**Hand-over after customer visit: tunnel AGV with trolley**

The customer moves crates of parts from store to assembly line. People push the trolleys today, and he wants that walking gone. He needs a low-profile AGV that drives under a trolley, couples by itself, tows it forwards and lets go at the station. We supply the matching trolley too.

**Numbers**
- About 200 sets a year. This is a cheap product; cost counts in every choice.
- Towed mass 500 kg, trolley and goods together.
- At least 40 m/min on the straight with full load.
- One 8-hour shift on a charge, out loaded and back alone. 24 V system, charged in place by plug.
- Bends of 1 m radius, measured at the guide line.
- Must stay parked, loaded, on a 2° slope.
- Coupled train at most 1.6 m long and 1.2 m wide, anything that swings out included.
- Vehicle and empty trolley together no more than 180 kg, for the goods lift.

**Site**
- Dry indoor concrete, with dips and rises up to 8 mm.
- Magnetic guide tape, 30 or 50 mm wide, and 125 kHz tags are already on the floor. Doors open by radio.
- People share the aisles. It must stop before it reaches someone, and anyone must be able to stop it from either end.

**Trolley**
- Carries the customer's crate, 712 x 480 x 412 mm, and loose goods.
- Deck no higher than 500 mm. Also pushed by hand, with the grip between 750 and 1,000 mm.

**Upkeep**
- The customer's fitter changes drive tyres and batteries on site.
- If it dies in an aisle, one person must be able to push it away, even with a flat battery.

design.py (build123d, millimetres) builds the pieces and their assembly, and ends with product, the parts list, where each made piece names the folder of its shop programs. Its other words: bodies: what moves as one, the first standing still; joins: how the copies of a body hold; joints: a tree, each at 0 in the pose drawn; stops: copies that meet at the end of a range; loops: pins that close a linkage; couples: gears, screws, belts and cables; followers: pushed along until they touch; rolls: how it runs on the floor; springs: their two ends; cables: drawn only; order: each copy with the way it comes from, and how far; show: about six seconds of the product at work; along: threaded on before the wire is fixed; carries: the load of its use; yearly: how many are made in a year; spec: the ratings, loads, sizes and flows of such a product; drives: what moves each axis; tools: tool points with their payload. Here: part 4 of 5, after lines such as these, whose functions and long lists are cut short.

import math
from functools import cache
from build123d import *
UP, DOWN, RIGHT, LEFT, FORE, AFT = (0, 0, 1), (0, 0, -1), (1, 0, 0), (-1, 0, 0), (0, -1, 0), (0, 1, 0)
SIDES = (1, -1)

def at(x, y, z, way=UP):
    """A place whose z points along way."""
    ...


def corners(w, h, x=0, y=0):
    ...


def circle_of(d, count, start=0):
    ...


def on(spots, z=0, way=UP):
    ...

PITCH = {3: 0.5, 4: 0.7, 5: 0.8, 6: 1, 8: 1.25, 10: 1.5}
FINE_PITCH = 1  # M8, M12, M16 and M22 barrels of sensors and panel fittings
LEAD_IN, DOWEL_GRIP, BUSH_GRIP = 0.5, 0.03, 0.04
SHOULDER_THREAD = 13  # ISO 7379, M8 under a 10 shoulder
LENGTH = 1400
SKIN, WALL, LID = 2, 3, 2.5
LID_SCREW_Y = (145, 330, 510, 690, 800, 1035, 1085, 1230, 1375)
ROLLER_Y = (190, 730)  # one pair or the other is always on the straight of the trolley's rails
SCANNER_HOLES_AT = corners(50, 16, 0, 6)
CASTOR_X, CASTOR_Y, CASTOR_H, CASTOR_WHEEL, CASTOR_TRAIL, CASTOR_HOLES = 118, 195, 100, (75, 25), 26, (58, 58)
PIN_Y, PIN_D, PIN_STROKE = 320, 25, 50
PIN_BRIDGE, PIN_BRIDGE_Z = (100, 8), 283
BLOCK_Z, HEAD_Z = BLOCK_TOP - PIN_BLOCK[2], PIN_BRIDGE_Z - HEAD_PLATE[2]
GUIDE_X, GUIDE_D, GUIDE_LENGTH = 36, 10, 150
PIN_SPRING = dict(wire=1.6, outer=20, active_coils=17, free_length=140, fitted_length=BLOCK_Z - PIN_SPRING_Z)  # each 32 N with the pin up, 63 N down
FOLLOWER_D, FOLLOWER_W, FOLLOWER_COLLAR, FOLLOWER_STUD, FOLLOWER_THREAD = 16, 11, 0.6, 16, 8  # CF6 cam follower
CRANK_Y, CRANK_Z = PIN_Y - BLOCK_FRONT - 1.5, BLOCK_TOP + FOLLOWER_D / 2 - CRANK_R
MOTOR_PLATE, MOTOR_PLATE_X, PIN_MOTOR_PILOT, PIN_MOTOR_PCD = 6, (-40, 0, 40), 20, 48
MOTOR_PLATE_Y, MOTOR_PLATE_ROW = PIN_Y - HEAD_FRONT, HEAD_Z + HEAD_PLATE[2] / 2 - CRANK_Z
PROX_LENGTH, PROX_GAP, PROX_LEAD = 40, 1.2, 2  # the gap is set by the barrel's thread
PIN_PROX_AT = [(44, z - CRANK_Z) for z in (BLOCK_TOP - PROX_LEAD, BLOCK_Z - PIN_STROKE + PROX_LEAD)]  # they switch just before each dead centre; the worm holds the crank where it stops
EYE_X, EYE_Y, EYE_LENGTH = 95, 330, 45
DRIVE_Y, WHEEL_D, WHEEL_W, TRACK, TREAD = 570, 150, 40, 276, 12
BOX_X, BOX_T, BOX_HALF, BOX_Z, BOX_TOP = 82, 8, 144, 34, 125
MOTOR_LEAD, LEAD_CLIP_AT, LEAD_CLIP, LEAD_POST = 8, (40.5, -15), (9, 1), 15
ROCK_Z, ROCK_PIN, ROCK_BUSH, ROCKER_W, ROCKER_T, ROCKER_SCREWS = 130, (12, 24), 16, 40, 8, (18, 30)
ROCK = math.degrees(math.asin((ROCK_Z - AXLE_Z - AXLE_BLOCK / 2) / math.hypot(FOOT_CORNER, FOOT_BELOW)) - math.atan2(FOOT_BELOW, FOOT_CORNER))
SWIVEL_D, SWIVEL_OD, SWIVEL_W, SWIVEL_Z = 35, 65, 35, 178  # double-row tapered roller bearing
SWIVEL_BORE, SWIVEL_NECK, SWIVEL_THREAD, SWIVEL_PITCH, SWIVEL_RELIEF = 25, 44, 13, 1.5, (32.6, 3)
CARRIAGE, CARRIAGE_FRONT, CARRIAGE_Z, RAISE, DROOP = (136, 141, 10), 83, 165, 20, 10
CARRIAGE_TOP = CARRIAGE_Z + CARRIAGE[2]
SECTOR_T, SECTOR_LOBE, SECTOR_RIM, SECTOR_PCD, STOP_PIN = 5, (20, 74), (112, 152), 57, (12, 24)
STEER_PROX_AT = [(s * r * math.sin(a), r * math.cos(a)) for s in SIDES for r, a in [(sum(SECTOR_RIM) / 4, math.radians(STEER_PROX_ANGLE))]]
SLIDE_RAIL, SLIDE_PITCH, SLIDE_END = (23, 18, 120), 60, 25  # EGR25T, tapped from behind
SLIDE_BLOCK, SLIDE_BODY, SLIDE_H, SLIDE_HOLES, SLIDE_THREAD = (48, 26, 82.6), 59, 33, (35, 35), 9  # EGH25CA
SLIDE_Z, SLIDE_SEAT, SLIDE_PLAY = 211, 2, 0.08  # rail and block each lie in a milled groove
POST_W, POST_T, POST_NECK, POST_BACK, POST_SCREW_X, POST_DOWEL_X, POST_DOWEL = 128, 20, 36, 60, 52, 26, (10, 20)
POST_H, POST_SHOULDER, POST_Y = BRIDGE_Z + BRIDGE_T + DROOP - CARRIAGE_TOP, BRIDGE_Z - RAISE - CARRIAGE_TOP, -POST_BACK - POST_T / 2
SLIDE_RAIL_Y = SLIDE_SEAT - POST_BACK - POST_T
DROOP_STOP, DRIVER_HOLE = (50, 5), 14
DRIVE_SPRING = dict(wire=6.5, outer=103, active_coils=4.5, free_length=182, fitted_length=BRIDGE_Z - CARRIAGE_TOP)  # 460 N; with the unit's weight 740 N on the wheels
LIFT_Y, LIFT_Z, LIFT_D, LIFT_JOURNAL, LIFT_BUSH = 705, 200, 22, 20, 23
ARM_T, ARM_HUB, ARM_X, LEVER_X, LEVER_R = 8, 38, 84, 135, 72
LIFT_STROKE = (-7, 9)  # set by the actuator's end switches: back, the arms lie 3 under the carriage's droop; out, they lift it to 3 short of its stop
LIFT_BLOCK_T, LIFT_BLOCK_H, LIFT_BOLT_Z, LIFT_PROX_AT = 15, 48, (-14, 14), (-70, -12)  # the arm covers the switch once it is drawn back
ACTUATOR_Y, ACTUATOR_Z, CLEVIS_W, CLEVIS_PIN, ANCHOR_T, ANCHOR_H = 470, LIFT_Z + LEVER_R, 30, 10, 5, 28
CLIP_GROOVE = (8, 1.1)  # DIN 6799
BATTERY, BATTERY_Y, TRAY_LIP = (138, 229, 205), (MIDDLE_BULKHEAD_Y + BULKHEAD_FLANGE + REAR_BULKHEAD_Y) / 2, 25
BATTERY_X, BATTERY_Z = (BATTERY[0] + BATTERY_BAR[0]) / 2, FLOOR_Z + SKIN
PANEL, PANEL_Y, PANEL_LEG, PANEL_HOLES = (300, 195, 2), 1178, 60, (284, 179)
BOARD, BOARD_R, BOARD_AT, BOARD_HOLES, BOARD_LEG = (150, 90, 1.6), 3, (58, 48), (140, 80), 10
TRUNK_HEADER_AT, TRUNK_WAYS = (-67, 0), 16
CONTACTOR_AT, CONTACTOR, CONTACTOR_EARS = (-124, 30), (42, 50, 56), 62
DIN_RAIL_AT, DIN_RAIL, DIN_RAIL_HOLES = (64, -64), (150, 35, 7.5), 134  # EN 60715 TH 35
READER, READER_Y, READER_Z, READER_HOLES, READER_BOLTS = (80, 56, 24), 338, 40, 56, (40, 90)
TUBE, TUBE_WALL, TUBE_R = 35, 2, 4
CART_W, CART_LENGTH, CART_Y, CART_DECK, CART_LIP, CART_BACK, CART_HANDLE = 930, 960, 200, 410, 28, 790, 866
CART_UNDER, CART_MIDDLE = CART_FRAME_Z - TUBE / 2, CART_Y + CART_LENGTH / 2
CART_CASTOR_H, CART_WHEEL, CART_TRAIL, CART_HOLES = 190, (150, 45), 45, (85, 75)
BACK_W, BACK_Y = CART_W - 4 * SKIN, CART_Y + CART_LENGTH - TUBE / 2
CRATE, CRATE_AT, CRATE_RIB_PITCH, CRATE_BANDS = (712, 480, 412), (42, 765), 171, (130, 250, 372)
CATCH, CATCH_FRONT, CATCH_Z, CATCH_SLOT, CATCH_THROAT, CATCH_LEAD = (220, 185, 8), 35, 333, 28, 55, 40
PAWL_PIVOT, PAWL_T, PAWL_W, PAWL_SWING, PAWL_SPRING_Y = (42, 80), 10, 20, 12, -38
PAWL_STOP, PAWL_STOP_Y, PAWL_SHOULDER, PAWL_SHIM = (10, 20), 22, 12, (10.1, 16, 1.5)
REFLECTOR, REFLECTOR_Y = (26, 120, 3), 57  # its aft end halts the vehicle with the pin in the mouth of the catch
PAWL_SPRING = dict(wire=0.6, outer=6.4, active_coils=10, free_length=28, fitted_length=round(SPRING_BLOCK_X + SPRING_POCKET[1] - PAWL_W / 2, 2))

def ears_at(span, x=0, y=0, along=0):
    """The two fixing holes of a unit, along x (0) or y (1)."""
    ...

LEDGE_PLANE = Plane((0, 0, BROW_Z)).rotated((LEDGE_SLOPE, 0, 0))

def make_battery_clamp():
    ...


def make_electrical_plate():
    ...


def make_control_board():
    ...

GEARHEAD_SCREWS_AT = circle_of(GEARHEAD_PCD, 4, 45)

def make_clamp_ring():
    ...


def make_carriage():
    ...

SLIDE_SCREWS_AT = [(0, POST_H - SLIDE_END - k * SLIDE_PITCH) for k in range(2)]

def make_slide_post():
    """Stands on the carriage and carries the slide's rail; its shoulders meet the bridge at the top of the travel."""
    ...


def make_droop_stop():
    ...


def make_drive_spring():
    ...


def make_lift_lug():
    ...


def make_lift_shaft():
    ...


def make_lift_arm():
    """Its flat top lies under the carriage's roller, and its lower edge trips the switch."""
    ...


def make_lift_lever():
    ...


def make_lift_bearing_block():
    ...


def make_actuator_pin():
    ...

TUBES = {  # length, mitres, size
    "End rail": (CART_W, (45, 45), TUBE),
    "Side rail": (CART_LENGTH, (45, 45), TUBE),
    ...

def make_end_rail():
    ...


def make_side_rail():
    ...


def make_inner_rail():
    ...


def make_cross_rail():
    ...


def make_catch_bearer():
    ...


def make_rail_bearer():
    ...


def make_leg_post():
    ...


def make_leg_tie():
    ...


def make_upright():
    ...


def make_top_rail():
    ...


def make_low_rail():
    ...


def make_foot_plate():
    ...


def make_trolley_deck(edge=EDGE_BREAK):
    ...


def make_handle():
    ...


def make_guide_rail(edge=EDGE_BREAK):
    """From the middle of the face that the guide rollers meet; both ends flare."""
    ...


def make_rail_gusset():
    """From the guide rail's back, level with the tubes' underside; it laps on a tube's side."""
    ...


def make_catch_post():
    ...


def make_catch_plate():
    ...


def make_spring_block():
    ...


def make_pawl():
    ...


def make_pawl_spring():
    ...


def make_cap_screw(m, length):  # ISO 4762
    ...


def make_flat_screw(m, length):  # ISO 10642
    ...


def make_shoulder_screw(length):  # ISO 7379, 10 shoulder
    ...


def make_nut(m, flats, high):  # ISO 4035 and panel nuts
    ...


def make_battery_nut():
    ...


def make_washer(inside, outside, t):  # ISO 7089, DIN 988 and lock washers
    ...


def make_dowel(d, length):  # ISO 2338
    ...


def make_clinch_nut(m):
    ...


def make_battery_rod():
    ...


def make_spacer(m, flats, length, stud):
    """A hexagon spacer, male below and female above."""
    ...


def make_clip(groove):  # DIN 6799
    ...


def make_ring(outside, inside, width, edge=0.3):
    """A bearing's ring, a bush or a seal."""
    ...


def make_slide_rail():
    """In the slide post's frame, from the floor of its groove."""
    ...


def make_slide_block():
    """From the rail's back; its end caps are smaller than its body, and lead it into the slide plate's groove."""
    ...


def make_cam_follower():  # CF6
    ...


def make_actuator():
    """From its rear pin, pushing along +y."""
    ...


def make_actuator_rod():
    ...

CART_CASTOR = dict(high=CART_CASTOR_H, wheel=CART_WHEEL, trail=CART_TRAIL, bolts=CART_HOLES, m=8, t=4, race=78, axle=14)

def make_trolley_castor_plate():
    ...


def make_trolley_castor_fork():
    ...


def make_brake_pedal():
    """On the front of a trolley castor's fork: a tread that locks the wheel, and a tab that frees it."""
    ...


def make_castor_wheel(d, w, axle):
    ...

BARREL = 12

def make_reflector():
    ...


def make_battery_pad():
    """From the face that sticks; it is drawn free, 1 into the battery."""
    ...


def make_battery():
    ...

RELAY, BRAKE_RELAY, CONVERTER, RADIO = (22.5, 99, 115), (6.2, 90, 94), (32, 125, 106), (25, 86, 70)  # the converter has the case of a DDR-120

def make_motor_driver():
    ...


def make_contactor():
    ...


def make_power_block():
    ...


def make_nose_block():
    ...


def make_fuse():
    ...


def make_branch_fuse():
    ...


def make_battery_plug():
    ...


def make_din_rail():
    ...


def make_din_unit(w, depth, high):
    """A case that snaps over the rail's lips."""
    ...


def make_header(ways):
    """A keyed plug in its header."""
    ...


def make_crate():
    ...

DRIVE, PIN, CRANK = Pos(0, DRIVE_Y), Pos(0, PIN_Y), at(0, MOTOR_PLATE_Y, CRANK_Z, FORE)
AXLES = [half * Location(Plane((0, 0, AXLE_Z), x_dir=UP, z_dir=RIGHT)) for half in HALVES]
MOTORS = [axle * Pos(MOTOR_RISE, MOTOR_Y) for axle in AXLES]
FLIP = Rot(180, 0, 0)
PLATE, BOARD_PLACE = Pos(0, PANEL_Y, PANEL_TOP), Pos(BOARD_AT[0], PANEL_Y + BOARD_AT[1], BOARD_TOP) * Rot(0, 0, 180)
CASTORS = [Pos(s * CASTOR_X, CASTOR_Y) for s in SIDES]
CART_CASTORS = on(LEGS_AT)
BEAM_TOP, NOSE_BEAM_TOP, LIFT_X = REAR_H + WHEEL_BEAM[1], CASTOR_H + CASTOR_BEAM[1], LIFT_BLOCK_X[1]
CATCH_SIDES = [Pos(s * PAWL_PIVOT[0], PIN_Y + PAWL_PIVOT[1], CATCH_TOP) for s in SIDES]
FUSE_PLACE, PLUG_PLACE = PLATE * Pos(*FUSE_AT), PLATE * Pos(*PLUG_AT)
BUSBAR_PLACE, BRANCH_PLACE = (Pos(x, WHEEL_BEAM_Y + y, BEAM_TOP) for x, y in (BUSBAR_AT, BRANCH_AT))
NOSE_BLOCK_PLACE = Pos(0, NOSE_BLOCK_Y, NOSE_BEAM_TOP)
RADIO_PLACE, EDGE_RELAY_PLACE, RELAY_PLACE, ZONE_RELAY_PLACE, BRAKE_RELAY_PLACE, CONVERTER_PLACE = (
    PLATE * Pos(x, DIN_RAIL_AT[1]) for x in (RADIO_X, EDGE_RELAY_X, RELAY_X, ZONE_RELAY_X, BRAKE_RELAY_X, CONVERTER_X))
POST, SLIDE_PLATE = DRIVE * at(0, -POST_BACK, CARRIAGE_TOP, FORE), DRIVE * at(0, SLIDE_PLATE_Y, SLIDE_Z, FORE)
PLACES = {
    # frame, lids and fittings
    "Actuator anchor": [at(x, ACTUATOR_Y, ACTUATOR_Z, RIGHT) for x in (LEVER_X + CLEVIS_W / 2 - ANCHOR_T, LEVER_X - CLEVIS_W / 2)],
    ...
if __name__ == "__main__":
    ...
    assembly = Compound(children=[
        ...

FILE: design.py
        Pos(0, DRIVE_Y, SWIVEL_Z + SWIVEL_W) * make_clamp_ring(),  # Clamp ring-1
        *[place * make_cap_screw(5, 16) for place in PLACES["Clamp ring screw"]],  # Clamp ring screw
        Pos(0, DRIVE_Y, CARRIAGE_Z) * make_carriage(),  # Carriage-1
        *[place * make_dowel(*STOP_PIN) for place in PLACES["Swivel stop"]],  # Swivel stop
        *[place * make_dowel(*POST_DOWEL) for place in PLACES["Post dowel"]],  # Post dowel
        POST * make_slide_post(),  # Slide post-1
        *[place * make_cap_screw(10, 25) for place in PLACES["Post screw"]],  # Post screw
        POST * Pos(0, 0, POST_T - SLIDE_SEAT) * make_slide_rail(),  # Slide rail-1
        *[place * make_cap_screw(6, 20) for place in PLACES["Slide rail screw"]],  # Slide rail screw
        DRIVE * at(0, SLIDE_RAIL_Y, SLIDE_Z, FORE) * make_slide_block(),  # Slide block-1
        *[place * make_cap_screw(6, 16) for place in PLACES["Slide block screw"]],  # Slide block screw
        DRIVE * Pos(0, POST_Y, CARRIAGE_TOP + POST_H) * make_droop_stop(),  # Droop stop-1
        DRIVE * Pos(0, POST_Y, CARRIAGE_TOP + POST_H + DROOP_STOP[1]) * make_flat_screw(6, 16),  # Droop stop screw-1
        Pos(0, DRIVE_Y, CARRIAGE_TOP) * make_drive_spring(),  # Drive spring-1
        *[place * make_lift_lug() for place in PLACES["Lift lug"]],  # Lift lug
        *[place * make_flat_screw(6, 20) for place in PLACES["Lift lug screw"]],  # Lift lug screw
        *[place * make_cam_follower() for place in PLACES["Lift roller"]],  # Lift roller
        at(LIFT_X, LIFT_Y, LIFT_Z, RIGHT) * make_lift_shaft(),  # Lift shaft-1
        *[place * make_lift_arm() for place in PLACES["Lift arm"]],  # Lift arm
        at(LEVER_X - ARM_T / 2, LIFT_Y, LIFT_Z, RIGHT) * make_lift_lever(),  # Lift lever-1
        *[place * make_lift_bearing_block() for place in PLACES["Lift bearing block"]],  # Lift bearing block
        *[place * make_ring(LIFT_BUSH + BUSH_GRIP, LIFT_JOURNAL + 0.04, LIFT_BLOCK_T) for place in PLACES["Lift bush"]],  # Lift bush
        *[place * make_cap_screw(8, 20) for place in PLACES["Lift block screw"]],  # Lift block screw
        Pos(LEVER_X, ACTUATOR_Y, ACTUATOR_Z) * make_actuator(),  # Actuator-1
        Pos(LEVER_X, ACTUATOR_Y, ACTUATOR_Z) * make_actuator_rod(),  # Actuator rod-1
        *[place * make_actuator_pin() for place in PLACES["Actuator pin"]],  # Actuator pin
        *[place * make_clip(CLIP_GROOVE[0]) for place in PLACES["Actuator clip"]],  # Actuator clip
        *[place * make_battery() for place in PLACES["Battery"]],  # Battery
        *[place * make_battery_pad() for place in PLACES["Battery pad"]],  # Battery pad
        Pos(0, BATTERY_Y, BATTERY_Z + BATTERY[2]) * make_battery_clamp(),  # Battery clamp-1
        *[place * make_battery_rod() for place in PLACES["Battery rod"]],  # Battery rod
        *[place * make_battery_nut() for place in PLACES["Battery nut"]],  # Battery nut
        PLUG_PLACE * make_battery_plug(),  # Battery plug-1
        FUSE_PLACE * make_fuse(),  # Fuse-1
        BRANCH_PLACE * make_branch_fuse(),  # Branch fuse-1
        NOSE_BLOCK_PLACE * make_nose_block(),  # Nose block-1
        *[place * make_cap_screw(4, 8) for place in PLACES["Block screw"]],  # Block screw
        *[place * make_spacer(5, 8, PANEL_LEG, 6) for place in PLACES["Plate spacer"]],  # Plate spacer
        PLATE * Pos(0, 0, -PANEL[2]) * make_electrical_plate(),  # Electrical plate-1
        *[place * make_clinch_nut(4) for place in PLACES["Unit nut"]],  # Unit nut
        *[place * make_clinch_nut(3) for place in PLACES["Board nut"]],  # Board nut
        *[place * make_cap_screw(5, 10) for place in PLACES["Plate screw"]],  # Plate screw
        *[place * make_spacer(3, 5.5, BOARD_LEG, 5) for place in PLACES["Board spacer"]],  # Board spacer
        BOARD_PLACE * Pos(0, 0, -BOARD[2]) * make_control_board(),  # Control board-1
        *[place * make_cap_screw(3, 6) for place in PLACES["Board screw"]],  # Board screw
        *[place * make_header(4) for place in PLACES["Board plug"]],  # Board plug
        BOARD_PLACE * Pos(*TRUNK_HEADER_AT) * Rot(0, 0, 90) * make_header(TRUNK_WAYS),  # Trunk plug-1
        *[place * make_motor_driver() for place in PLACES["Motor driver"]],  # Motor driver
        PLATE * Pos(*CONTACTOR_AT) * make_contactor(),  # Contactor-1
        BUSBAR_PLACE * make_power_block(),  # Power block-1
        *[place * make_cap_screw(4, 8) for place in PLACES["Unit screw"]],  # Unit screw
        PLATE * Pos(*DIN_RAIL_AT) * make_din_rail(),  # DIN rail-1
        *[place * make_cap_screw(4, 6) for place in PLACES["Rail screw"]],  # Rail screw
        RELAY_PLACE * make_din_unit(*RELAY),  # Safety relay-1
        EDGE_RELAY_PLACE * make_din_unit(*RELAY),  # Edge relay-1
        ZONE_RELAY_PLACE * make_din_unit(*RELAY),  # Zone relay-1
        BRAKE_RELAY_PLACE * make_din_unit(*BRAKE_RELAY),  # Brake relay-1
        CONVERTER_PLACE * make_din_unit(*CONVERTER),  # Converter-1
        RADIO_PLACE * make_din_unit(*RADIO),  # Radio-1
        *[place * make_end_rail() for place in PLACES["End rail"]],  # End rail
        *[place * make_side_rail() for place in PLACES["Side rail"]],  # Side rail
        *[place * make_inner_rail() for place in PLACES["Inner rail"]],  # Inner rail
        *[place * make_cross_rail() for place in PLACES["Cross rail"]],  # Cross rail
        *[place * make_catch_bearer() for place in PLACES["Catch bearer"]],  # Catch bearer
        *[place * make_rail_bearer() for place in PLACES["Rail bearer"]],  # Rail bearer
        *[place * make_leg_post() for place in PLACES["Leg post"]],  # Leg post
        *[place * make_leg_tie() for place in PLACES["Leg tie"]],  # Leg tie
        *[place * make_foot_plate() for place in PLACES["Foot plate"]],  # Foot plate
        Pos(0, CART_MIDDLE, CART_DECK - SKIN) * make_trolley_deck(),  # Trolley deck-1
        *[place * make_upright() for place in PLACES["Upright"]],  # Upright
        at(0, BACK_Y, CART_BACK - TUBE / 2, AFT) * make_top_rail(),  # Top rail-1
        Pos(0, BACK_Y, CART_DECK + TUBE / 2) * make_low_rail(),  # Low rail-1
        Pos(0, BACK_Y, CART_BACK) * make_handle(),  # Handle-1
        *[place * make_guide_rail() for place in PLACES["Guide rail"]],  # Guide rail
        *[place * make_rail_gusset() for place in PLACES["Rail gusset"]],  # Rail gusset
        *[place * make_trolley_castor_plate() for place in PLACES["Trolley castor plate"]],  # Trolley castor plate
        *[place * make_trolley_castor_fork() for place in PLACES["Trolley castor fork"]],  # Trolley castor fork
        *[place * make_brake_pedal() for place in PLACES["Brake pedal"]],  # Brake pedal
        *[place * make_castor_wheel(*CART_WHEEL, CART_CASTOR["axle"]) for place in PLACES["Trolley wheel"]],  # Trolley wheel

        *[place * make_cap_screw(8, 16) for place in PLACES["Trolley castor screw"]],  # Trolley castor screw
        *[place * make_catch_post() for place in PLACES["Catch post"]],  # Catch post
        Pos(0, PIN_Y, CATCH_Z) * make_catch_plate(),  # Catch plate-1
        *[place * make_flat_screw(8, 20) for place in PLACES["Catch screw"]],  # Catch screw
        *[place * make_spring_block() for place in PLACES["Spring block"]],  # Spring block
        *[place * make_pawl() for place in PLACES["Pawl"]],  # Pawl
        *[place * make_washer(*PAWL_SHIM) for place in PLACES["Pawl shim"]],  # Pawl shim
        *[place * make_shoulder_screw(PAWL_SHOULDER) for place in PLACES["Pawl screw"]],  # Pawl screw
        *[place * make_nut(8, 13, 4) for place in PLACES["Pawl nut"]],  # Pawl nut
        *[place * make_dowel(*PAWL_STOP) for place in PLACES["Pawl stop"]],  # Pawl stop
        *[place * make_pawl_spring() for place in PLACES["Pawl spring"]],  # Pawl spring
        at(EYE_X, PIN_Y + REFLECTOR_Y, CATCH_Z, DOWN) * make_reflector(),  # Reflector-1
        Pos(*CRATE_AT, CART_DECK) * make_crate(),  # Crate-1
    ])


# ---------------------------------------------------------------- the product

def every(*names):
    """All copies of these pieces."""
    return [f"{name}-{k + 1}" for name in names for k in range(len(PLACES.get(name, [0])))]


def share(k, *names):
    """The copies that belong to the right (0) or left (1) half."""
    return [copy for name in names for n in [len(PLACES[name]) // 2] for copy in every(name)[k * n:(k + 1) * n]]


def made(material, finish, *names, **more):
    return {name: {"folder": name.lower().replace(" ", "_"), "material": material, "finish": finish, **more} for name in names}


def standard(**kinds):
    return {name: {"bought": kind.replace("_", " ")} for kind, names in kinds.items() for name in names.split(", ")}


def unit(kind, finish, grams, *threads, **more):
    return {"bought": kind, "finish": finish, "grams": grams, **({"threads": [t for group in threads for t in group]} if threads else {}), **more}


def thread(d, z0, z1, male=True, pitch=None, places=(Location(),)):
    ends = lambda place: [[round(v, 3) for v in (place * Pos(0, 0, z)).position] for z in (z0, z1)]
    return [{"male": male, "d": d, "pitch": pitch or PITCH[d], "from": a, "to": b} for a, b in map(ends, places)]


def barrel(d):
    return thread(d, 0, -BARREL, pitch=FINE_PITCH)


YELLOW, WHITE, ZINC, BLACK, GREY = "#eda30c paint", "#e9e6e8 paint", "zinc steel", "#17171a plastic", "#9a9da0 plastic"
S235, S355, C45, ROD_STEEL = "mild steel S235", "structural steel S355", "steel C45", "hardened shaft steel"
GEARMOTOR = "brushless gear motor 24 V 150 W 3000 rpm, gearhead 20:1, Hall sensors, 0.4 N m 5 W spring-applied brake, round plug 13"
PIN_GEARMOTOR = "self-locking DC worm gear motor 24 V 25 W 20 rpm 4 N m"
LINEAR_ACTUATOR = "self-locking linear actuator 24 V 30 W 2500 N with adjustable end switches and a hand drive socket"
BALL_SLIDE = "linear ball guide size 25, rail EGR25T 120 long with one preloaded block EGH25CA"
DRIVE_WHEEL, TAPER_BEARING = "drive wheel 150 x 40, polyurethane 93 A on cast iron", "sealed double-row tapered roller bearing 35 x 65 x 35"
SUPPORT_WHEEL = "wheel 100 x 32, polyurethane on ball bearings, bore 15, 150 kg"
SMALL_CASTOR, LARGE_CASTOR = "swivel castor 75 x 25, polyurethane, 100 kg", "swivel castor 150 x 45 with foot brake, polyurethane, 300 kg"
BRONZE_BUSH, CAM_FOLLOWER = "flanged bronze bush with graphite plugs 25 x 40 x 59", "needle cam follower CF6"
ROLLER, TOUCH_PANEL = "guide roller 52 x 16, polyurethane on a ball bearing", "clip-in touch display 4 inch, RS-485, 24 V 3 W"
FRAME = ["Right side", "Left side", "Nose hood", "Nose step", "Tail plate", "Front bulkhead", "Middle bulkhead", "Lift channel", "Rear bulkhead", "Floor", "Battery tray", "Battery bar",
         "Castor beam", "Wheel beam", "Axle post", "Pin bridge", "Drive bridge", "Slide plate", "Spring seat", "Anchor shelf", "Actuator anchor"]
CART = [*TUBES, "Foot plate", "Trolley deck", "Handle", "Guide rail", "Rail gusset", "Catch post"]

PIECES = {
    **made(S235, YELLOW, *FRAME, "Side hatch"),
    **made("stainless steel 304", "stainless steel", "Front lid", "Middle lid", "Rear lid", "Scanner bracket"),
    **made("aluminium 6063-T6", "black anodised aluminium", "Bumper rail"),
    **made("aluminium 5052-H32", "aluminium", "Reader bracket", "Sensor guard"),
    **made("aluminium 6061-T6", "aluminium", "Drive end"),
    **made("galvanised steel DX51D", ZINC, "Electrical plate", "Battery clamp", "Chain guard"),
    **made("FR4", "green", "Control board"),
    **made(ROD_STEEL, "steel", "Tow pin"),
    **made("acetal (POM)", BLACK, "Wiper flange", "Swivel liner"),
    **made(S235, ZINC, "Pin head plate", "Pin motor plate", "Stop sleeve", "Drive side", "Drive bottom", "Rocker plate", "Shaft end plate", "Stop sector", "Clamp ring",
           "Carriage", "Slide post", "Droop stop", "Lift lug", "Lift bearing block"),
    **made(S355, ZINC, "Pin block", "Pin crank", "Lift shaft", "Lift arm", "Lift lever"),
    **made(C45, "blackened steel", "Axle block", "Bearing spacer", "Dust cover", "Wheel hub", "Wheel sprocket", "Motor sprocket", "Swivel housing", "Actuator pin"),
    **made(C45, ZINC, "Rear axle"),
    **made("alloy steel 42CrMo4", "blackened steel", "Wheel shaft", "Swivel shaft"),
    **made("spring steel", "steel", "Pin spring", "Drive spring", "Pawl spring"),
    **made(S235, WHITE, *CART),
    **made(S355, "black paint", "Catch plate", "Spring block"),
    **made("wear steel 450 HB", "blackened steel", "Pawl"),
    **standard(
        ISO4762_M3x6="Board screw", ISO4762_M4x6="Rail screw", ISO4762_M4x8="Reader screw, Block screw, Unit screw", ISO4762_M4x10="Scanner screw, Sensor guard screw",
        ISO4762_M4x16="Motor plate screw", ISO4762_M4x20="Tape sensor screw", ISO4762_M5x8="Reader bracket screw", ISO4762_M5x10="Pin bearing screw, Plate screw",
        ISO4762_M5x16="Clamp ring screw", ISO4762_M5x20="Drive end screw, Housing screw",
        ISO4762_M6x10="Front castor screw", ISO4762_M6x16="Slide block screw", ISO4762_M6x20="Rocker screw, Wheel screw, Slide rail screw",
        ISO4762_M8x16="Pin module screw, Shaft end screw, Trolley castor screw", ISO4762_M8x20="Lift block screw", ISO4762_M8x35="Rear axle screw", ISO4762_M10x25="Post screw",
        ISO7380_M4x8="Bumper screw, Chain guard screw, Hatch screw", ISO7380_M4x10="Drive bottom screw", ISO7380_M4x12="Sector screw", ISO7380_M6x20="Gearhead screw", ISO7380_M6x30="Roller screw",
        ISO10642_M4x8="Lid screw", ISO10642_M4x20="Wiper flange screw", ISO10642_M5x12="Pin motor screw", ISO10642_M6x16="Droop stop screw", ISO10642_M6x20="Lift lug screw",
        ISO10642_M6x25="Dust cover screw", ISO10642_M8x20="Catch screw", ISO4017_M4x8="Lead clip screw",
        ISO4026_M5x5="Sprocket set screw", ISO4026_M5x8="Crank set screw", ISO4026_M6x10="Pin set screw",
        ISO10511_M6="Battery nut", ISO4035_M6="Follower nut", ISO4035_M8="Pawl nut",
        ISO4035_M8x1="Switch nut", ISO4035_M12x1="Trolley sensor nut", ISO7089_M6="Gearhead washer", ISO7089_M10="Spring washer",
        ISO2338_12x24="Rock pin, Swivel stop", ISO2338_10x20="Pawl stop, Post dowel", DIN6799_8="Actuator clip", DIN6799_12="Rear clip", ROD_M6x220="Battery rod",
        CLINCH_M3="Board nut", CLINCH_M4="Bumper nut, Lid nut, Hatch nut, Unit nut", CLINCH_M5="Spacer nut, Reader nut", CLINCH_M6="Roller nut",
        BEARING_6204="Bearing inner ring, Bearing outer ring"),
    "Guide screw": unit("stripper bolt 10 x 150, M8 x 13", "steel", 107, thread(8, -GUIDE_LENGTH, -GUIDE_LENGTH - SHOULDER_THREAD)),
    "Pawl screw": unit("shoulder screw ISO 7379 10 x 12, M8 x 13", "steel", 22, thread(8, -PAWL_SHOULDER, -PAWL_SHOULDER - SHOULDER_THREAD)),
    "Pawl shim": unit("shim washer DIN 988 10 x 16 x 1.5", "steel", 1.5),
    "Lead post": unit("hexagon spacer M4 x 15, male and female", ZINC, 4, thread(4, 0, -5), thread(4, LEAD_POST, LEAD_POST - 9.6, False)),
    "Lead clip": unit("P-clip for cable 8", BLACK, 1, material="PA6"),
    "Plate spacer": unit("hexagon spacer M5 x 60, male and female", ZINC, 25, thread(5, 0, -6), thread(5, PANEL_LEG, PANEL_LEG - 12, False)),
    "Board spacer": unit("hexagon spacer M3 x 10, male and female", "brass", 2, thread(3, 0, -5), thread(3, BOARD_LEG, BOARD_LEG - 7.2, False)),
    "Small panel nut": unit("panel nut M16 x 1", "chrome", 4, thread(16, 0, 4, False, FINE_PITCH)),
    "Panel nut": unit("panel nut M22 x 1", "chrome", 8, thread(22, 0, 5, False, FINE_PITCH)),
    "Lock nut": unit("bearing lock nut KM7, M35 x 1.5, self-locking", "steel", 60, thread(SWIVEL_D, 0, 8, False, SWIVEL_PITCH)),
    "Lock washer": unit("serrated lock washer M8", "blackened steel", 0.5),
    "Follower washer": unit("serrated lock washer M6", "blackened steel", 0.3),
    "Wheel key": unit("parallel key DIN 6885 A 6 x 6 x 50", "steel", 14),
    "Swivel cone": unit(TAPER_BEARING, "steel", 250),
    "Swivel cup": unit(TAPER_BEARING, "steel", 230),
    "Pin bearing": unit(BRONZE_BUSH, "bronze", 460),
    "Slide rail": unit(BALL_SLIDE, "steel", 320, thread(6, 0, -SLIDE_THREAD, False, places=on(SLIDE_SCREWS_AT, 0, DOWN))),
    "Slide block": unit(BALL_SLIDE, "steel", 410, thread(6, 0, -SLIDE_THREAD, False, places=on(corners(*SLIDE_HOLES), SLIDE_H))),
    "Bridge bush": unit("snap bush for a hole of 60 in 5 sheet, bore 52", BLACK, 8, material="PA6"),
    "Rocker bush": unit("sintered bronze bush 12 x 16 x 8", "bronze", 5),
    "Lift bush": unit("wrapped bronze bush 20 x 23 x 15", "bronze", 12),
    "Shaft seal": unit("shaft seal 26 x 37 x 7", "black rubber", 6, material="rubber NBR"),
    "Wiper": unit("rod wiper 25 x 33 x 5", "black rubber", 2, material="rubber NBR"),
    "Cam follower": unit(CAM_FOLLOWER, "steel", 19, thread(6, FOLLOWER_THREAD - FOLLOWER_STUD, -FOLLOWER_STUD)),
    "Lift roller": unit(CAM_FOLLOWER, "steel", 19, thread(6, FOLLOWER_THREAD - FOLLOWER_STUD, -FOLLOWER_STUD)),
    "Gearhead": unit(GEARMOTOR, "aluminium", 930, thread(6, 0, -14, False, places=on(GEARHEAD_SCREWS_AT))),
    "Gearhead shaft": unit(GEARMOTOR, "steel", 70),
    "Drive motor": unit(GEARMOTOR, "black paint", 1500),
    "Brake": unit(GEARMOTOR, "dark grey paint", 300),
    "Chain": unit("roller chain 06B, 36 links", "steel", 140),
    "Wheel core": unit(DRIVE_WHEEL, "dark grey paint", 1400, material="cast iron"),
    "Drive tyre": unit(DRIVE_WHEEL, "#b4541e plastic", 250, material="TPU"),
    "Pin motor": unit(PIN_GEARMOTOR, ZINC, 850, thread(5, 0, -9, False, places=on(circle_of(PIN_MOTOR_PCD, 4, 45)))),
    "Pin motor shaft": unit(PIN_GEARMOTOR, "steel", 30),
    "Actuator": unit(LINEAR_ACTUATOR, "aluminium", 1150),
    "Actuator rod": unit(LINEAR_ACTUATOR, "steel", 250),
    "Front castor plate": unit(SMALL_CASTOR, ZINC, 170),
    "Front castor fork": unit(SMALL_CASTOR, ZINC, 200),
    "Front castor wheel": unit(SMALL_CASTOR, "#8c1f1a plastic", 110),
    "Rear hub": unit(SUPPORT_WHEEL, "steel", 40),
    "Rear wheel": unit(SUPPORT_WHEEL, "#8c1f1a plastic", 480),
    "Roller hub": unit(ROLLER, "steel", 35),
    "Guide roller": unit(ROLLER, "#8c1418 plastic", 40),
    "Safety edge": unit("safety edge 24 x 13 with T-foot, 8k2, 380 long", "black rubber", 140, material="rubber EPDM"),
    "Scanner": unit("infrared obstacle scanner, 3 m, one far zone output and two for the near zone, four fields chosen by two inputs, 24 V 6 W", "#2a1010 plastic", 400,
                    thread(4, 0, -9, False, places=[at(x, 0, z, AFT) for x, z in SCANNER_HOLES_AT])),
    "Display": unit(TOUCH_PANEL, "#46403c plastic", 220, material="ABS"),
    "Display glass": unit(TOUCH_PANEL, "#e8dce0 plastic", 20),
    "Push button": unit("push button 16 mm, 24 V 2 A", "stainless steel", 15, barrel(16)),
    "Stop button": unit("emergency stop button 22 mm, latching, two break contacts, 24 V 3 A", "#c01818 plastic", 55, barrel(22)),
    "Selector": unit("selector switch 22 mm, hand and automatic, 24 V 3 A", BLACK, 40, barrel(22)),
    "Lamp": unit("amber LED beacon 22 mm mount, 24 V 2 W", "#ffe070 plastic", 45, barrel(22)),
    "Service socket": unit("clip-in service socket RS-232", BLACK, 12, material="ABS"),
    "Sounder": unit("melody sounder 24 V 1 W with adhesive gasket", BLACK, 20, material="ABS"),
    "Main switch": unit("battery isolator switch 48 V 100 A", "#c01818 plastic", 110, barrel(22)),
    "Charging socket": unit("charging socket, two shrouded poles and a pilot break contact, 24 V 15 A", BLACK, 40, barrel(22)),
    "Release switch": unit("key switch 22 mm, one changeover and two break contacts, 24 V 3 A", BLACK, 60, barrel(22)),
    "Antenna": unit("puck antenna 2.4 GHz", BLACK, 45, barrel(16)),
    "Slot grommet": unit("oblong grommet 44 x 28", "black rubber", 4, material="rubber EPDM"),
    "Right cable insert": unit("slit strain-relief insert 44 x 28 for five cables", "black rubber", 8, material="rubber EPDM"),
    "Left cable insert": unit("slit strain-relief insert 44 x 28 for six cables", "black rubber", 8, material="rubber EPDM"),
    "Wall grommet": unit("grommet 16", "black rubber", 1, material="rubber EPDM"),
    "Lead grommet": unit("grommet 9", "black rubber", 1, material="rubber EPDM"),
    "Proximity switch": unit("inductive proximity switch M8, 2 mm, 24 V", "chrome", 15, thread(8, -0.5, 6 - PROX_LENGTH, pitch=FINE_PITCH)),
    "Trolley sensor": unit("retro-reflective photoelectric sensor M12, 24 V", "chrome", 25, thread(12, -0.5, 6 - EYE_LENGTH, pitch=FINE_PITCH)),
    "Tape sensor": unit("magnetic guide sensor, 16 points, CAN, M8 plug, 24 V", BLACK, 220),
    "Reader": unit("RFID reader 125 kHz, RS-485, 24 V", "#2c5aa0 plastic", 140, thread(4, 0, -9, False, places=on(ears_at(READER_HOLES), READER[2]))),
    "Battery": unit("sealed lead battery 12 V 55 Ah, 229 x 138 x 215, with grips and terminal covers", "#303236 plastic", 16500),
    "Battery pad": unit("self-adhesive EPDM sponge pad 120 x 18 x 5", "black rubber", 2, material="foam"),
    "Battery plug": unit("keyed battery connector pair, two poles, 50 A", GREY, 90),
    "Fuse": unit("fuse 40 A in its holder", BLACK, 45),
    "Branch fuse": unit("blade fuses 15 A and 2 A in a two-way holder", BLACK, 35),
    "Nose block": unit("plug-in distribution block, 18 keyed sockets", GREY, 130),
    "Power block": unit("power distribution block, two poles, 60 A", GREY, 110),
    "Contactor": unit("DC contactor 50 A with mirror contact, coil 24 V with suppressor diode", BLACK, 240),
    "Motor driver": unit("brushless motor driver 24 V, 10 A rated, 20 A peak, CAN, inrush limiter, quick-stop input with a set ramp, two-channel safe torque off, brake terminals apart from its bus", "black anodised aluminium", 320),
    "DIN rail": unit("mounting rail EN 60715 TH 35 x 7.5, 150 long", ZINC, 50),
    "Safety relay": unit("safety relay, two channels, manual reset, feedback loop, four contacts 6 A, 24 V", "#e8c010 plastic", 190, material="PA6"),
    "Edge relay": unit("safety edge evaluator for 8k2, two force-guided contacts, 24 V", "#e8c010 plastic", 180, material="PA6"),
    "Zone relay": unit("safety relay, two channels, automatic reset, two instant contacts and two that open 1.5 s later, 6 A, 24 V", "#e8c010 plastic", 230, material="PA6"),
    "Brake relay": unit("interface relay 6.2 wide, one contact 6 A, coil 24 V 20 mA with suppressor diode", GREY, 35, material="PA6"),
    "Converter": unit("isolated DC converter 24 V to 24 V 5 A with input fuse", GREY, 510, material="PA6"),
    "Radio": unit("Wi-Fi serial radio module 24 V 2 W", "#2c5aa0 plastic", 110, material="PA6"),
    "Board plug": unit("keyed plug and header, 3.81 pitch, 4 ways, 8 A", "#2f9e57 plastic", 4),
    "Trunk plug": unit("keyed plug and header, 3.81 pitch, 16 ways, 8 A", "#2f9e57 plastic", 15),
    "Trolley castor plate": unit(LARGE_CASTOR, "black paint", 700),
    "Trolley castor fork": unit(LARGE_CASTOR, "black paint", 800),
    "Brake pedal": unit(LARGE_CASTOR, ZINC, 200),
    "Trolley wheel": unit(LARGE_CASTOR, "#1c1c30 plastic", 700),
    "Reflector": unit("self-adhesive reflector 120 x 26", "#d8d8d8 plastic", 10, material="acrylic"),
    "Crate": unit("stacking crate 712 x 480 x 412", "#0868c0 plastic", 4200, material="HDPE", prop=True),
}

for name, d, t, spots in (("Pin bridge", 12, PIN_BRIDGE[1], [(EYE_X, EYE_Y - PIN_Y)]), ("Pin motor plate", 8, MOTOR_PLATE, PIN_PROX_AT),
                          ("Carriage", 8, CARRIAGE[2], STEER_PROX_AT), ("Lift bearing block", 8, LIFT_BLOCK_T, [LIFT_PROX_AT])):
    PIECES[name]["threads"] = thread(d, 0, t, False, FINE_PITCH, on(spots))

HANDS = ("right", "left")
BODIES = {
    "frame": ["Right side-1"],
    "carriage": [*every("Carriage", "Swivel housing", "Swivel cup", "Clamp ring", "Housing screw", "Clamp ring screw", "Swivel stop", "Post dowel", "Slide post", "Post screw",
                        "Slide rail", "Slide rail screw", "Droop stop", "Droop stop screw", "Lift lug", "Lift lug screw", "Lift roller"),
                 *every("Follower washer")[:2], *every("Follower nut")[:2], *every("Proximity switch")[2:4], *every("Switch nut")[2:4]],
    "swivel": every("Swivel shaft", "Swivel cone", "Lock nut", "Swivel liner", "Rock pin", "Stop sector", "Sector screw"),
    "drive box": every("Axle block", "Drive side", "Drive end", "Drive end screw", "Drive bottom", "Drive bottom screw", "Rocker plate", "Rocker bush", "Rocker screw",
                       "Bearing outer ring", "Dust cover", "Shaft seal", "Dust cover screw", "Gearhead", "Drive motor", "Brake", "Gearhead washer", "Gearhead screw", "Chain",
                       "Chain guard", "Chain guard screw", "Tape sensor", "Tape sensor screw", "Sensor guard", "Sensor guard screw", "Lead post", "Lead clip", "Lead clip screw"),
    **{f"{hand} wheel": share(k, "Wheel shaft", "Bearing inner ring", "Bearing spacer", "Shaft end plate", "Lock washer", "Shaft end screw", "Wheel key", "Wheel sprocket", "Wheel hub",
                              "Wheel core", "Drive tyre", "Wheel screw") for k, hand in enumerate(HANDS)},
    **{f"{hand} motor": share(k, "Gearhead shaft", "Motor sprocket", "Sprocket set screw") for k, hand in enumerate(HANDS)},
    "lift shaft": every("Lift shaft", "Lift arm", "Lift lever"),
    "actuator": ["Actuator-1"],
    "actuator rod": ["Actuator rod-1", "Actuator pin-2", "Actuator clip-2"],
    "tow pin": every("Tow pin", "Pin block", "Pin set screw"),
    "pin crank": every("Pin motor shaft", "Pin crank", "Crank set screw", "Cam follower") + ["Follower washer-3", "Follower nut-3"],
    **{f"{hand} {body}": share(k, piece) for k, hand in enumerate(HANDS) for body, piece in
       (("castor", "Front castor fork"), ("castor wheel", "Front castor wheel"), ("rear wheel", "Rear wheel"), ("pawl", "Pawl"))},
    **{copy.lower().replace("-", " "): [copy] for copy in every("Guide roller", "Trolley wheel")},
    **{fork.lower().replace("-", " "): [fork, pedal] for fork, pedal in zip(every("Trolley castor fork"), every("Brake pedal"))},
    "trolley": every(*CART, "Trolley castor plate", "Trolley castor screw", "Catch plate", "Catch screw", "Spring block", "Pawl shim", "Pawl screw", "Pawl nut", "Pawl stop", "Pawl spring",
                     "Reflector", "Crate"),
}


def joined(how, these, those):
    return [[a, b, how] for a in these for b in those]


def paired(how, these, those):
    return [[a, b, how] for a, b in zip(these, those)]


WALLS, DIN_UNITS = every("Right side", "Left side"), every("Radio", "Edge relay", "Safety relay", "Zone relay", "Brake relay", "Converter")
POST_RAILS = [(f"End rail-{1 + (leg % 2 == 0)}" if (j > 0) == (leg % 2 == 0) else f"{'Side' if (i > 0) == (leg < 2) else 'Inner'} rail-{1 + leg // 2}")
              for leg in range(4) for i in SIDES for j in SIDES]
# The screws and nuts of the drive unit, pin module, lift, support wheels and catch, and the battery rods, are set with medium threadlocker, which is not listed as a join
JOINS = [
    # MIG fillets and stitches, in a fixture
    *joined("weld", every("Nose hood", "Nose step", "Tail plate", "Front bulkhead", "Middle bulkhead", "Lift channel", "Rear bulkhead", "Floor", "Castor beam", "Wheel beam", "Pin bridge"), WALLS),
    *joined("weld", ["Nose hood-1"], ["Nose step-1"]),
    *joined("weld", ["Drive bridge-1"], every("Front bulkhead", "Middle bulkhead", "Slide plate", "Spring seat")),
    *joined("weld", ["Lift channel-1"], ["Middle bulkhead-1"]),
    *joined("weld", ["Floor-1"], every("Middle bulkhead", "Rear bulkhead", "Battery tray", "Battery bar")),
    *joined("weld", ["Anchor shelf-1"], every("Drive bridge", "Front bulkhead", "Right side", "Actuator anchor")),
    *joined("weld", ["Wheel beam-1"], every("Tail plate", "Axle post")),
    *joined("weld", every("Lift arm", "Lift lever"), ["Lift shaft-1"]),  # on the side away from the bearing blocks
    *joined("weld", every("Side rail", "Inner rail"), every("End rail")),
    *joined("weld", every("Cross rail"), every("Inner rail")),
    *joined("weld", every("Catch bearer"), ["End rail-1", "Cross rail-1"]),
    *paired("weld", every("Leg post"), POST_RAILS),
    *paired("weld", every("Leg post"), [foot for foot in every("Foot plate") for _ in range(4)]),
    *paired("weld", every("Leg tie"), every("Foot plate")),
    *[join for k in range(2) for tubes in [[*share(k, "Rail bearer"), *every("Cross rail"), "End rail-2"]] for join in (
        *joined("weld", share(k, "Rail bearer"), share(k, "Catch bearer", "Inner rail")),
        *joined("weld", share(k, "Guide rail"), tubes + share(k, "Rail gusset")), *paired("weld", share(k, "Rail gusset"), tubes))],
    *paired("weld", every("Catch post"), [bearer for bearer in every("Catch bearer") for _ in range(2)]),
    *joined("weld", every("Side rail", "End rail", "Inner rail", "Cross rail", "Catch bearer", "Upright"), ["Trolley deck-1"]),
    *joined("weld", every("Top rail", "Low rail"), every("Upright")),
    *joined("weld", ["Handle-1"], ["Top rail-1"]),
    *joined("weld", every("Spring block"), ["Catch plate-1"]),
    *paired("press", every("Roller nut", "Lid nut"), WALLS * (len(ROLLER_Y) + len(LID_SCREW_Y))),
    *[join for k in range(2) for join in joined("press", share(k, "Hatch nut"), [WALLS[k]])],
    *joined("press", every("Spacer nut"), ["Floor-1"]),
    *joined("press", every("Reader nut"), ["Front bulkhead-1"]),
    *joined("press", every("Unit nut", "Board nut"), ["Electrical plate-1"]),
    *joined("press", every("Bumper nut"), ["Nose step-1"]),
    *paired("press", every("Rocker bush", "Lift bush", "Shaft seal", "Swivel cone"), every("Rocker plate", "Lift bearing block", "Dust cover", "Swivel shaft")),
    *[join for k in range(2) for join in joined("press", share(k, "Bearing inner ring"), share(k, "Wheel shaft"))],
    *joined("press", every("Rock pin", "Swivel liner"), ["Swivel shaft-1"]),
    *joined("press", every("Swivel stop", "Post dowel"), ["Carriage-1"]),
    *joined("press", every("Pawl stop"), ["Catch plate-1"]),
    *paired("snap", every("Slot grommet", "Wall grommet", "Right cable insert", "Left cable insert", "Lead grommet", "Bridge bush"),
            [*every("Front bulkhead") * 2, *every("Rear bulkhead") * 4, *every("Middle bulkhead") * 2, *every("Nose step") * 2, "Drive bridge-1"]),
    *paired("snap", every("Display", "Service socket", "Safety edge", "Wiper"), every("Nose hood", "Nose step", "Bumper rail", "Wiper flange")),
    *joined("snap", DIN_UNITS, ["DIN rail-1"]),
    *paired("glue", every("Sounder", "Reflector"), every("Nose hood", "Catch plate")),
    *joined("glue", every("Battery pad"), ["Battery tray-1"]),
    *joined("solder", every("Board plug", "Trunk plug"), ["Control board-1"]),  # the header is soldered, and its plug pulls out
    ["Crate-1", "Trolley deck-1", "rests"],
]


def spot(place):
    return [round(v, 3) for v in place.position]


def axis(place):
    return [round(v, 4) + 0 for v in Plane(place).z_dir]


def joint(name, base, place, way=None, kind="hinge", moves=None, **more):
    return {"name": name, "type": kind, "on": base, "moves": moves or name, "at": spot(place), "axis": list(way or axis(place)), **more}


JOINTS = [
    joint("suspension", "frame", DRIVE * Pos(0, SLIDE_RAIL_Y - SLIDE_RAIL[1] / 2, SLIDE_Z), UP, "slide", "carriage", range=[-DROOP, RAISE]),
    joint("swivel", "carriage", DRIVE * Pos(0, 0, SWIVEL_Z + SWIVEL_W / 2), range=[-90, 90]),
    joint("rock", "swivel", DRIVE * Pos(0, 0, ROCK_Z), AFT, moves="drive box", range=[-round(ROCK, 2), round(ROCK, 2)], holds_by="load", after={"lift": LIFT_STROKE[1]}),
    *[joint(f"{hand} wheel", "drive box", AXLES[k] * Pos(0, 0, TRACK / 2), RIGHT) for k, hand in enumerate(HANDS)],
    *[joint(f"{hand} motor", "drive box", MOTORS[k] * Pos(0, 0, BOX_X), RIGHT) for k, hand in enumerate(HANDS)],
    joint("actuator", "frame", Pos(LEVER_X, ACTUATOR_Y, ACTUATOR_Z), RIGHT, range=[-1, 1]),
    joint("lift", "actuator", Pos(LEVER_X, LIFT_Y - 80, ACTUATOR_Z), AFT, "slide", "actuator rod", range=list(LIFT_STROKE)),
    joint("lift shaft", "frame", Pos(0, LIFT_Y, LIFT_Z), LEFT, range=[-6, 7.5]),
    joint("pin crank", "frame", Pos(0, MOTOR_PLATE_Y, CRANK_Z), AFT),
    joint("tow pin", "frame", Pos(0, PIN_Y, HEAD_Z), UP, "slide", range=[-PIN_STROKE - 1.5, 0.5]),
    *[joint(f"{hand} castor", "frame", CASTORS[k] * Pos(0, 0, CASTOR_H - 8)) for k, hand in enumerate(HANDS)],
    *[joint(f"{hand} castor wheel", f"{hand} castor", PLACES["Front castor wheel"][k]) for k, hand in enumerate(HANDS)],
    *[joint(f"{hand} rear wheel", "frame", PLACES["Rear wheel"][k]) for k, hand in enumerate(HANDS)],
    *[joint(f"guide roller {k + 1}", "frame", place) for k, place in enumerate(PLACES["Guide roller"])],
    # with the pin down the vehicle drives on, out from under the trolley, which is no part of it but stands free on its own castors
    joint("trolley", "frame", Pos(0, PIN_Y, CATCH_Z), AFT, "slide", range=[0, LENGTH], after={"pin crank": 180}, comes_out=True, lifts_off=True),
    *[joint(f"trolley castor fork {k + 1}", "trolley", place * Pos(0, 0, CART_CASTOR_H - 12)) for k, place in enumerate(CART_CASTORS)],
    *[joint(f"trolley wheel {k + 1}", f"trolley castor fork {k + 1}", place) for k, place in enumerate(PLACES["Trolley wheel"])],
    *[joint(f"{hand} pawl", "trolley", CATCH_SIDES[k] * Pos(0, 0, PAWL_SHOULDER / 2), (UP, DOWN)[k], range=[0, PAWL_SWING]) for k, hand in enumerate(HANDS)],
]
STOPS = [
    {"joint": "suspension", "at": -DROOP, "between": ["Droop stop-1", "Drive bridge-1"]},
    {"joint": "suspension", "at": RAISE, "between": ["Slide post-1", "Drive bridge-1"]},
    {"joint": "swivel", "at": -90, "between": ["Stop sector-1", "Swivel stop-1"]},
    {"joint": "swivel", "at": 90, "between": ["Stop sector-1", "Swivel stop-2"]},
    *[{"joint": "rock", "at": s * round(ROCK, 2), "between": ["Axle block-1", "Swivel shaft-1"]} for s in SIDES],
    {"joint": "tow pin", "at": 0.5, "between": ["Pin block-1", "Pin bearing-1"]},
    {"joint": "tow pin", "at": -PIN_STROKE - 1.5, "between": ["Pin block-1", "Stop sleeve-1"]},
    *[{"joint": f"{hand} pawl", "at": angle, "between": share(k, "Pawl", piece)} for k, hand in enumerate(HANDS) for angle, piece in ((0, "Pawl stop"), (PAWL_SWING, "Spring block"))],
]


def spring(copy, place, size, start, end):
    return {"copy": copy, "from": [start, spot(place)], "to": [end, spot(place * Pos(0, 0, size["fitted_length"]))]}


SPRINGS = [
    spring("Drive spring-1", DRIVE * Pos(0, 0, CARRIAGE_TOP), DRIVE_SPRING, "carriage", "frame"),
    *[spring(copy, place, PIN_SPRING, "frame", "tow pin") for copy, place in zip(every("Pin spring"), PLACES["Pin spring"])],
    *[spring(copy, place, PAWL_SPRING, f"{hand} pawl", "trolley") for copy, place, hand in zip(every("Pawl spring"), PLACES["Pawl spring"], HANDS)],
]


# ---------------------------------------------------------------- order of assembly

def put(copies, way=None, travel=0):
    return {"put": [copies] if isinstance(copies, str) else copies, **({"from": list(way), "travel": travel} if way else {})}


def led(copies, *moves):
    """Put in by several straight moves, each a way and a length, listed from its place outward."""
    return {**put(copies), "path": [[round(v * length, 2) for v in way] for way, length in moves]}


def axially(name, travel, copies=None):
    """Screws and the like come in along their own axes; those that point one way make one step."""
    steps = {}
    for copy, place in zip(every(name), PLACES[name]):
        if copies is None or copy in copies:
            steps.setdefault(tuple(axis(place)), []).append(copy)
    return [put(group, way, travel) for way, group in steps.items()]


def group(name, *steps):
    return {"group": name, "steps": list(steps)}


def stub_axle(k):
    inward, (near, far) = (LEFT, RIGHT)[k], zip(share(k, "Bearing inner ring"), share(k, "Bearing outer ring"))
    return group(f"{HANDS[k]} axle", put(share(k, "Wheel shaft")), put(list(near), inward, 60), put(share(k, "Bearing spacer"), inward, 50), put(list(far), inward, 30),
                 put(share(k, "Shaft end plate")[0], inward, 20), put(share(k, "Lock washer")[0], inward, 10), put(share(k, "Shaft end screw")[0], inward, 25))


def drive_half(k):
    """One wheel with its gearmotor and chain, onto the axle block."""
    hand, out, inward, own = HANDS[k], (RIGHT, LEFT)[k], (LEFT, RIGHT)[k], lambda *names: share(k, *names)
    return [
        stub_axle(k), put(f"@{hand} axle", out, 80),
        group(f"{hand} gearmotor", put(own("Drive side")), put(own("Gearhead", "Gearhead shaft", "Drive motor", "Brake"), inward, 40),
              put(own("Gearhead washer"), out, 10), put(own("Gearhead screw"), out, 30)), put(f"@{hand} gearmotor", out, 260),
        group(f"{hand} dust cover", put(own("Dust cover")), put(own("Shaft seal"), inward, 15)), put(f"@{hand} dust cover", out, 80), put(own("Dust cover screw"), out, 35),
        led(own("Wheel key"), (UP, 10), (out, 70)), put(own("Wheel sprocket"), out, 70), put(own("Motor sprocket"), out, 30), put(own("Sprocket set screw"), UP, 15),
        {**put(own("Chain")), "in_place": "opened"},
        put(own("Chain guard"), out, 70), put(own("Chain guard screw"), UP, 15),
        put(own("Wheel hub"), out, 50), put(own("Shaft end plate")[1], out, 20), put(own("Lock washer")[1], out, 10), put(own("Shaft end screw")[1], out, 25),
        put(own("Wheel core", "Drive tyre"), out, 60), put(own("Wheel screw"), out, 45),
    ]


def lift_lug(k):
    """It is slid in over the lift arm once the drive unit is up; with both lugs and the droop stop off and the slide block unscrewed, the unit comes out again."""
    out, inward = (RIGHT, LEFT)[k], (LEFT, RIGHT)[k]
    return [group(f"{HANDS[k]} lug", put(share(k, "Lift lug")), put(share(k, "Lift roller"), out, 25), put(f"Follower washer-{k + 1}", inward, 15), put(f"Follower nut-{k + 1}", inward, 15)),
            led(f"@{HANDS[k]} lug", (FORE, 45), (out, 50), (UP, 150)), led(share(k, "Lift lug screw"), (out, 50), (UP, 150))]


PANEL_UP, PANEL_DOWN = axis(LEDGE_PLANE.location), axis(LEDGE_PLANE.location * FLIP)
ORDER = [
    # clinch nuts are pressed into the single sheets; the frame is coated with its threads plugged
    group("frame",
          group("bridge", put("Drive bridge-1"), put(every("Spring seat", "Slide plate"), DOWN, 80),
                group("front bulkhead", put("Front bulkhead-1"), *axially("Reader nut", 45)), put("@front bulkhead", FORE, 50),
                put("Middle bulkhead-1", AFT, 50), put("Lift channel-1", AFT, 50),
                group("anchor", put("Anchor shelf-1"), put(every("Actuator anchor"), UP, 20)), put("@anchor", RIGHT, 95),
                group("floor", put("Floor-1"), *axially("Spacer nut", 15)), put("@floor", AFT, 50),
                put(every("Battery tray", "Battery bar"), UP, 100), put("Rear bulkhead-1", UP, 100)),
          put("@bridge"),
          *[step for k, (out, inward) in enumerate(((RIGHT, LEFT), (LEFT, RIGHT))) for step in (
              group(f"{HANDS[k]} side", put(WALLS[k]), led(every("Roller nut", "Lid nut")[k::2], (DOWN, 12), (inward, 40)), put(share(k, "Hatch nut"), inward, 40)),
              put(f"@{HANDS[k]} side", out, 60))],
          put("Pin bridge-1", DOWN, 280), put("Castor beam-1", DOWN, 100),
          group("wheel beam", put("Wheel beam-1"), put(every("Axle post"), DOWN, 20)), put("@wheel beam", AFT, 140), put("Tail plate-1", AFT, 30),
          group("nose step", put("Nose step-1"), *axially("Bumper nut", 90)), put("@nose step", FORE, 100), put("Nose hood-1", FORE, 150)),
    put("@frame"),
    *[put(copy, FORE, 15) for copy in every("Slot grommet", "Right cable insert", "Left cable insert", "Wall grommet")], put(every("Lead grommet"), FORE, 90), put("Bridge bush-1", UP, 55),
    # lift shaft and drive unit
    group("lift",
          put("Lift shaft-1"), put("Lift arm-1", RIGHT, 100), put("Lift arm-2", LEFT, 40), put("Lift lever-1", RIGHT, 40),
          *[step for k, way in enumerate((RIGHT, LEFT)) for step in (
              group(f"{HANDS[k]} lift bearing", put(share(k, "Lift bearing block")), put(share(k, "Lift bush"), RIGHT, 25)), put(f"@{HANDS[k]} lift bearing", way, 25))],
          put("Proximity switch-5", LEFT, 30), put("Switch nut-5", LEFT, 40)),
    put("@lift", DOWN, 280), led(every("Lift block screw"), (AFT, 60), (UP, 130)),
    group("drive unit",
          put("Carriage-1"), put(every("Swivel stop", "Post dowel"), DOWN, 25),
          group("housing", put("Swivel housing-1"), put(every("Swivel cup", "Swivel cone"), UP, 45)), put("@housing", UP, 20), *axially("Housing screw", 30),
          group("swivel shaft", put("Swivel shaft-1"), *axially("Rock pin", 30), put("Stop sector-1", UP, 90), *axially("Sector screw", 90)),
          # the lock nut is tightened while it stands free, before the clamp ring and the slide post go on
          put("@swivel shaft", DOWN, 90), put("Lock nut-1", UP, 25), put("Clamp ring-1", UP, 25), *axially("Clamp ring screw", 30), put("Swivel liner-1", UP, 90),
          put(every("Proximity switch")[2:4], UP, 80), put(every("Switch nut")[2:4], UP, 60),
          group("axle block", put("Axle block-1"), put(every("Lead post"), UP, 15)), put("@axle block", DOWN, 30),
          *[step for k, way in enumerate((FORE, AFT)) for step in (
              group(f"{HANDS[k]} rocker", put(share(k, "Rocker plate")), put(share(k, "Rocker bush"), way, 15)), put(f"@{HANDS[k]} rocker", way, 90))],
          *axially("Rocker screw", 30),
          group("slide", put("Slide post-1"), put(every("Slide rail", "Slide block"), FORE, 15), *axially("Slide rail screw", 30)), put("@slide", UP, 90), *axially("Post screw", 65),
          *drive_half(0), *drive_half(1),
          *[led(share(k, name), (UP, high), (way, 160)) for name, high in (("Lead clip", 16), ("Lead clip screw", 22)) for k, way in enumerate((FORE, AFT))],
          put("Drive end-1", FORE, 30), put("Drive end-2", AFT, 30), *axially("Drive end screw", 30), put("Drive bottom-1", DOWN, 45), *axially("Drive bottom screw", 45),
          put("Tape sensor-1", FORE, 30), *axially("Tape sensor screw", 30),
          put("Sensor guard-1", FORE, 35), *axially("Sensor guard screw", 30), put("Drive spring-1", UP, 110)),
    put("@drive unit", DOWN, 270), *axially("Slide block screw", 110), put("Droop stop-1", UP, 40), put("Droop stop screw-1", UP, 55),
    *lift_lug(0), *lift_lug(1),
    put(every("Actuator", "Actuator rod"), UP, 110), led(every("Actuator pin"), (LEFT, 40), (UP, 45)), put(every("Actuator clip"), UP, 45),
    # pin module
    group("pin module",
          put("Pin head plate-1"), put("Pin bearing-1", UP, 70), put(every("Pin bearing screw"), UP, 20),
          group("pin", put("Pin block-1"), put("Tow pin-1", UP, 30), put("Pin set screw-1", AFT, 20)), put("@pin", DOWN, 140),
          *[step for k, hand in enumerate(HANDS) for step in (
              group(f"{hand} guide", put(share(k, "Guide screw")), *[put(share(k, name), UP, 170) for name in ("Spring washer", "Stop sleeve", "Pin spring")]), put(f"@{hand} guide", DOWN, 80))],
          group("pin drive", put("Pin motor plate-1"), put(every("Pin motor", "Pin motor shaft"), FORE, 35), *axially("Pin motor screw", 30),
                group("crank", put("Pin crank-1"), put("Cam follower-1", AFT, 25), put("Follower washer-3", FORE, 15), put("Follower nut-3", FORE, 15)),
                put("@crank", AFT, 20), put("Crank set screw-1", DOWN, 20),
                put(every("Proximity switch")[:2], FORE, 140), put(every("Switch nut")[:2], FORE, 125)),
          put("@pin drive", FORE, 45), *axially("Motor plate screw", 125)),
    put("@pin module", DOWN, 345), *axially("Pin module screw", 280),
    group("wiper", put("Wiper flange-1"), put("Wiper-1", UP, 15)), put("@wiper", UP, 75), *axially("Wiper flange screw", 80),
    put("Trolley sensor-1", UP, 60), put("Trolley sensor nut-1", DOWN, 270),
    # support wheels
    *[put(share(k, "Front castor plate", "Front castor fork", "Front castor wheel"), DOWN, 100) for k in range(2)], *axially("Front castor screw", 115),
    group("rear axle", put("Rear axle-1"), *[put(share(k, "Rear hub", "Rear wheel"), way, 45) for k, way in enumerate((RIGHT, LEFT))], put(every("Rear clip"), FORE, 65)),
    put("@rear axle", DOWN, 110), *axially("Rear axle screw", 80),
    # nose and tail
    put("Scanner bracket-1", FORE, 90), put("Scanner-1", FORE, 90), *axially("Scanner screw", 14),
    put("Bumper rail-1", FORE, 20), *axially("Bumper screw", 20), put("Safety edge-1", FORE, 20),
    put(every("Display", "Display glass"), PANEL_UP, 90), *axially("Push button", 100), *axially("Stop button", 100), put(every("Selector", "Lamp"), PANEL_UP, 100), put("Service socket-1", FORE, 120),

    led(every("Small panel nut")[:3], (PANEL_DOWN, 45), (AFT, 110), (UP, 120)), led("Small panel nut-4", (AFT, 35), (UP, 15), (AFT, 30), (RIGHT, 20), (UP, 185)), led(every("Panel nut")[:3], (PANEL_DOWN, 45), (AFT, 100), (UP, 120)),
    led("Sounder-1", (AFT, 10), (UP, 50)), put(every("Main switch", "Charging socket", "Release switch", "Antenna"), AFT, 55),
    led([*every("Panel nut")[3:], "Small panel nut-5"], (FORE, 50), (UP, 85)),
    group("reader", put("Reader bracket-1"), put("Reader-1", DOWN, 10), *axially("Reader screw", 50)), put("@reader", DOWN, 110), led(every("Reader bracket screw"), (FORE, 85), (DOWN, 100)),
    led("Nose block-1", (UP, 10), (AFT, 55), (UP, 190)), put(every("Power block", "Branch fuse"), UP, 170), led(every("Block screw")[:2], (UP, 45), (AFT, 30), (UP, 160)), put(every("Block screw")[2:], UP, 170),
    # electrics, batteries and lids
    put(every("Plate spacer"), UP, 15),
    group("electrical plate",
          put("Electrical plate-1"), put(every("Unit nut", "Board nut"), DOWN, 10), put("DIN rail-1", UP, 10), *axially("Rail screw", 15), put(every("Board spacer"), UP, 15),
          group("board", put("Control board-1"), put(every("Board plug", "Trunk plug"), UP, 10)), put("@board", UP, 15), *axially("Board screw", 30),
          put(every("Motor driver", "Contactor", "Fuse", "Battery plug"), UP, 50), *axially("Unit screw", 100)),
    put("@electrical plate", UP, 210), *axially("Plate screw", 30), led(DIN_UNITS, (UP, 45), (AFT, 35), (UP, 160)),
    put(every("Battery pad"), UP, 270), put(every("Battery"), UP, 270), put(every("Battery rod"), UP, 280), put("Battery clamp-1", UP, 100), put(every("Battery nut"), UP, 100),
    put("Front lid-1", UP, 70), put(every("Middle lid", "Rear lid"), UP, 70), *axially("Lid screw", 70), *axially("Side hatch", 15), *axially("Hatch screw", 20),
    *[put([hub, roller], UP, 60) for hub, roller in zip(every("Roller hub"), every("Guide roller"))], *axially("Roller screw", 75),
    # the trolley
    group("trolley",
          put("End rail-1"), put(every("Catch bearer"), AFT, 20), put("Cross rail-1", AFT, 20), put(every("Inner rail"), UP, 45), put([*every("Cross rail")[1:], *every("Rail bearer")], UP, 45),
          put("End rail-2", AFT, 20), put("Side rail-1", RIGHT, 45), put("Side rail-2", LEFT, 45), put(every("Guide rail"), DOWN, 20),
          put(every("Rail gusset"), DOWN, 100), put(every("Catch post"), DOWN, 100),
          put(every("Leg post"), DOWN, 100), put(every("Foot plate"), DOWN, 20), put(every("Leg tie")[::2], AFT, 40), put(every("Leg tie")[1::2], FORE, 40),
          put("Trolley deck-1", UP, 20), put(every("Upright"), UP, 40), put("Low rail-1", AFT, 45), put("Top rail-1", UP, 45), put("Handle-1", UP, 20),
          *[put(list(castor), DOWN, 30) for castor in zip(*map(every, ("Trolley castor plate", "Trolley castor fork", "Brake pedal", "Trolley wheel")))],
          *axially("Trolley castor screw", 205),
          group("catch", put("Catch plate-1"), put(every("Spring block"), UP, 20), put(every("Pawl stop"), UP, 25), put("Pawl spring-1", LEFT, 25), put("Pawl spring-2", RIGHT, 25),
                put(every("Pawl shim"), UP, 25), put(every("Pawl"), UP, 25), *axially("Pawl screw", 35), *axially("Pawl nut", 15), put("Reflector-1", DOWN, 10)),
          put("@catch", DOWN, 370), *axially("Catch screw", 360)),
    put("@trolley", UP, 370), put("Crate-1", UP, 470),
]


# ---------------------------------------------------------------- cables

RED, BLUE, DARK, SIGNAL, AMBER = "#c01818 plastic", "#1c3c9c plastic", "black rubber", "#74787c plastic", "#d8b010 plastic"
BEND = 3.6  # cable diameters


def cable(d, finish, *route):
    """A route is a list of corners, which are rounded; a body's name stands before the corners that it carries, and a number before those of that radius."""
    body, radius, stations, radii = "frame", BEND * d, [], []
    for item in route:
        if isinstance(item, str):
            body = item
        elif isinstance(item, (int, float)):
            radius = item
        else:
            stations.append((body, Vector(item)))
            radii.append(radius)
    ways = [(b - a).normalized() for (_, a), (_, b) in zip(stations, stations[1:])]
    through = [(*stations[0], ways[0])]
    for (body, corner), radius, before, after in zip(stations[1:], radii[1:], ways, ways[1:]):
        setback = radius * math.tan(math.radians(before.get_angle(after)) / 2)
        through += [(body, corner - before * setback, before), (body, corner + after * setback, after)][:2 if setback > 0.1 else 1]
    through.append((*stations[-1], ways[-1]))
    return {"d": d, "finish": finish, "through": [[body, [round(v, 2) for v in point], [round(v, 3) + 0 for v in way]] for body, point, way in through]}


def port(place, x, y, z):
    return (place * Pos(x, y, z)).position


def rise(socket, z):
    """Out of a socket that faces up."""
    return [socket, (socket.X, socket.Y, z)]


def drop(socket, z):
    return rise(socket, z)[::-1]
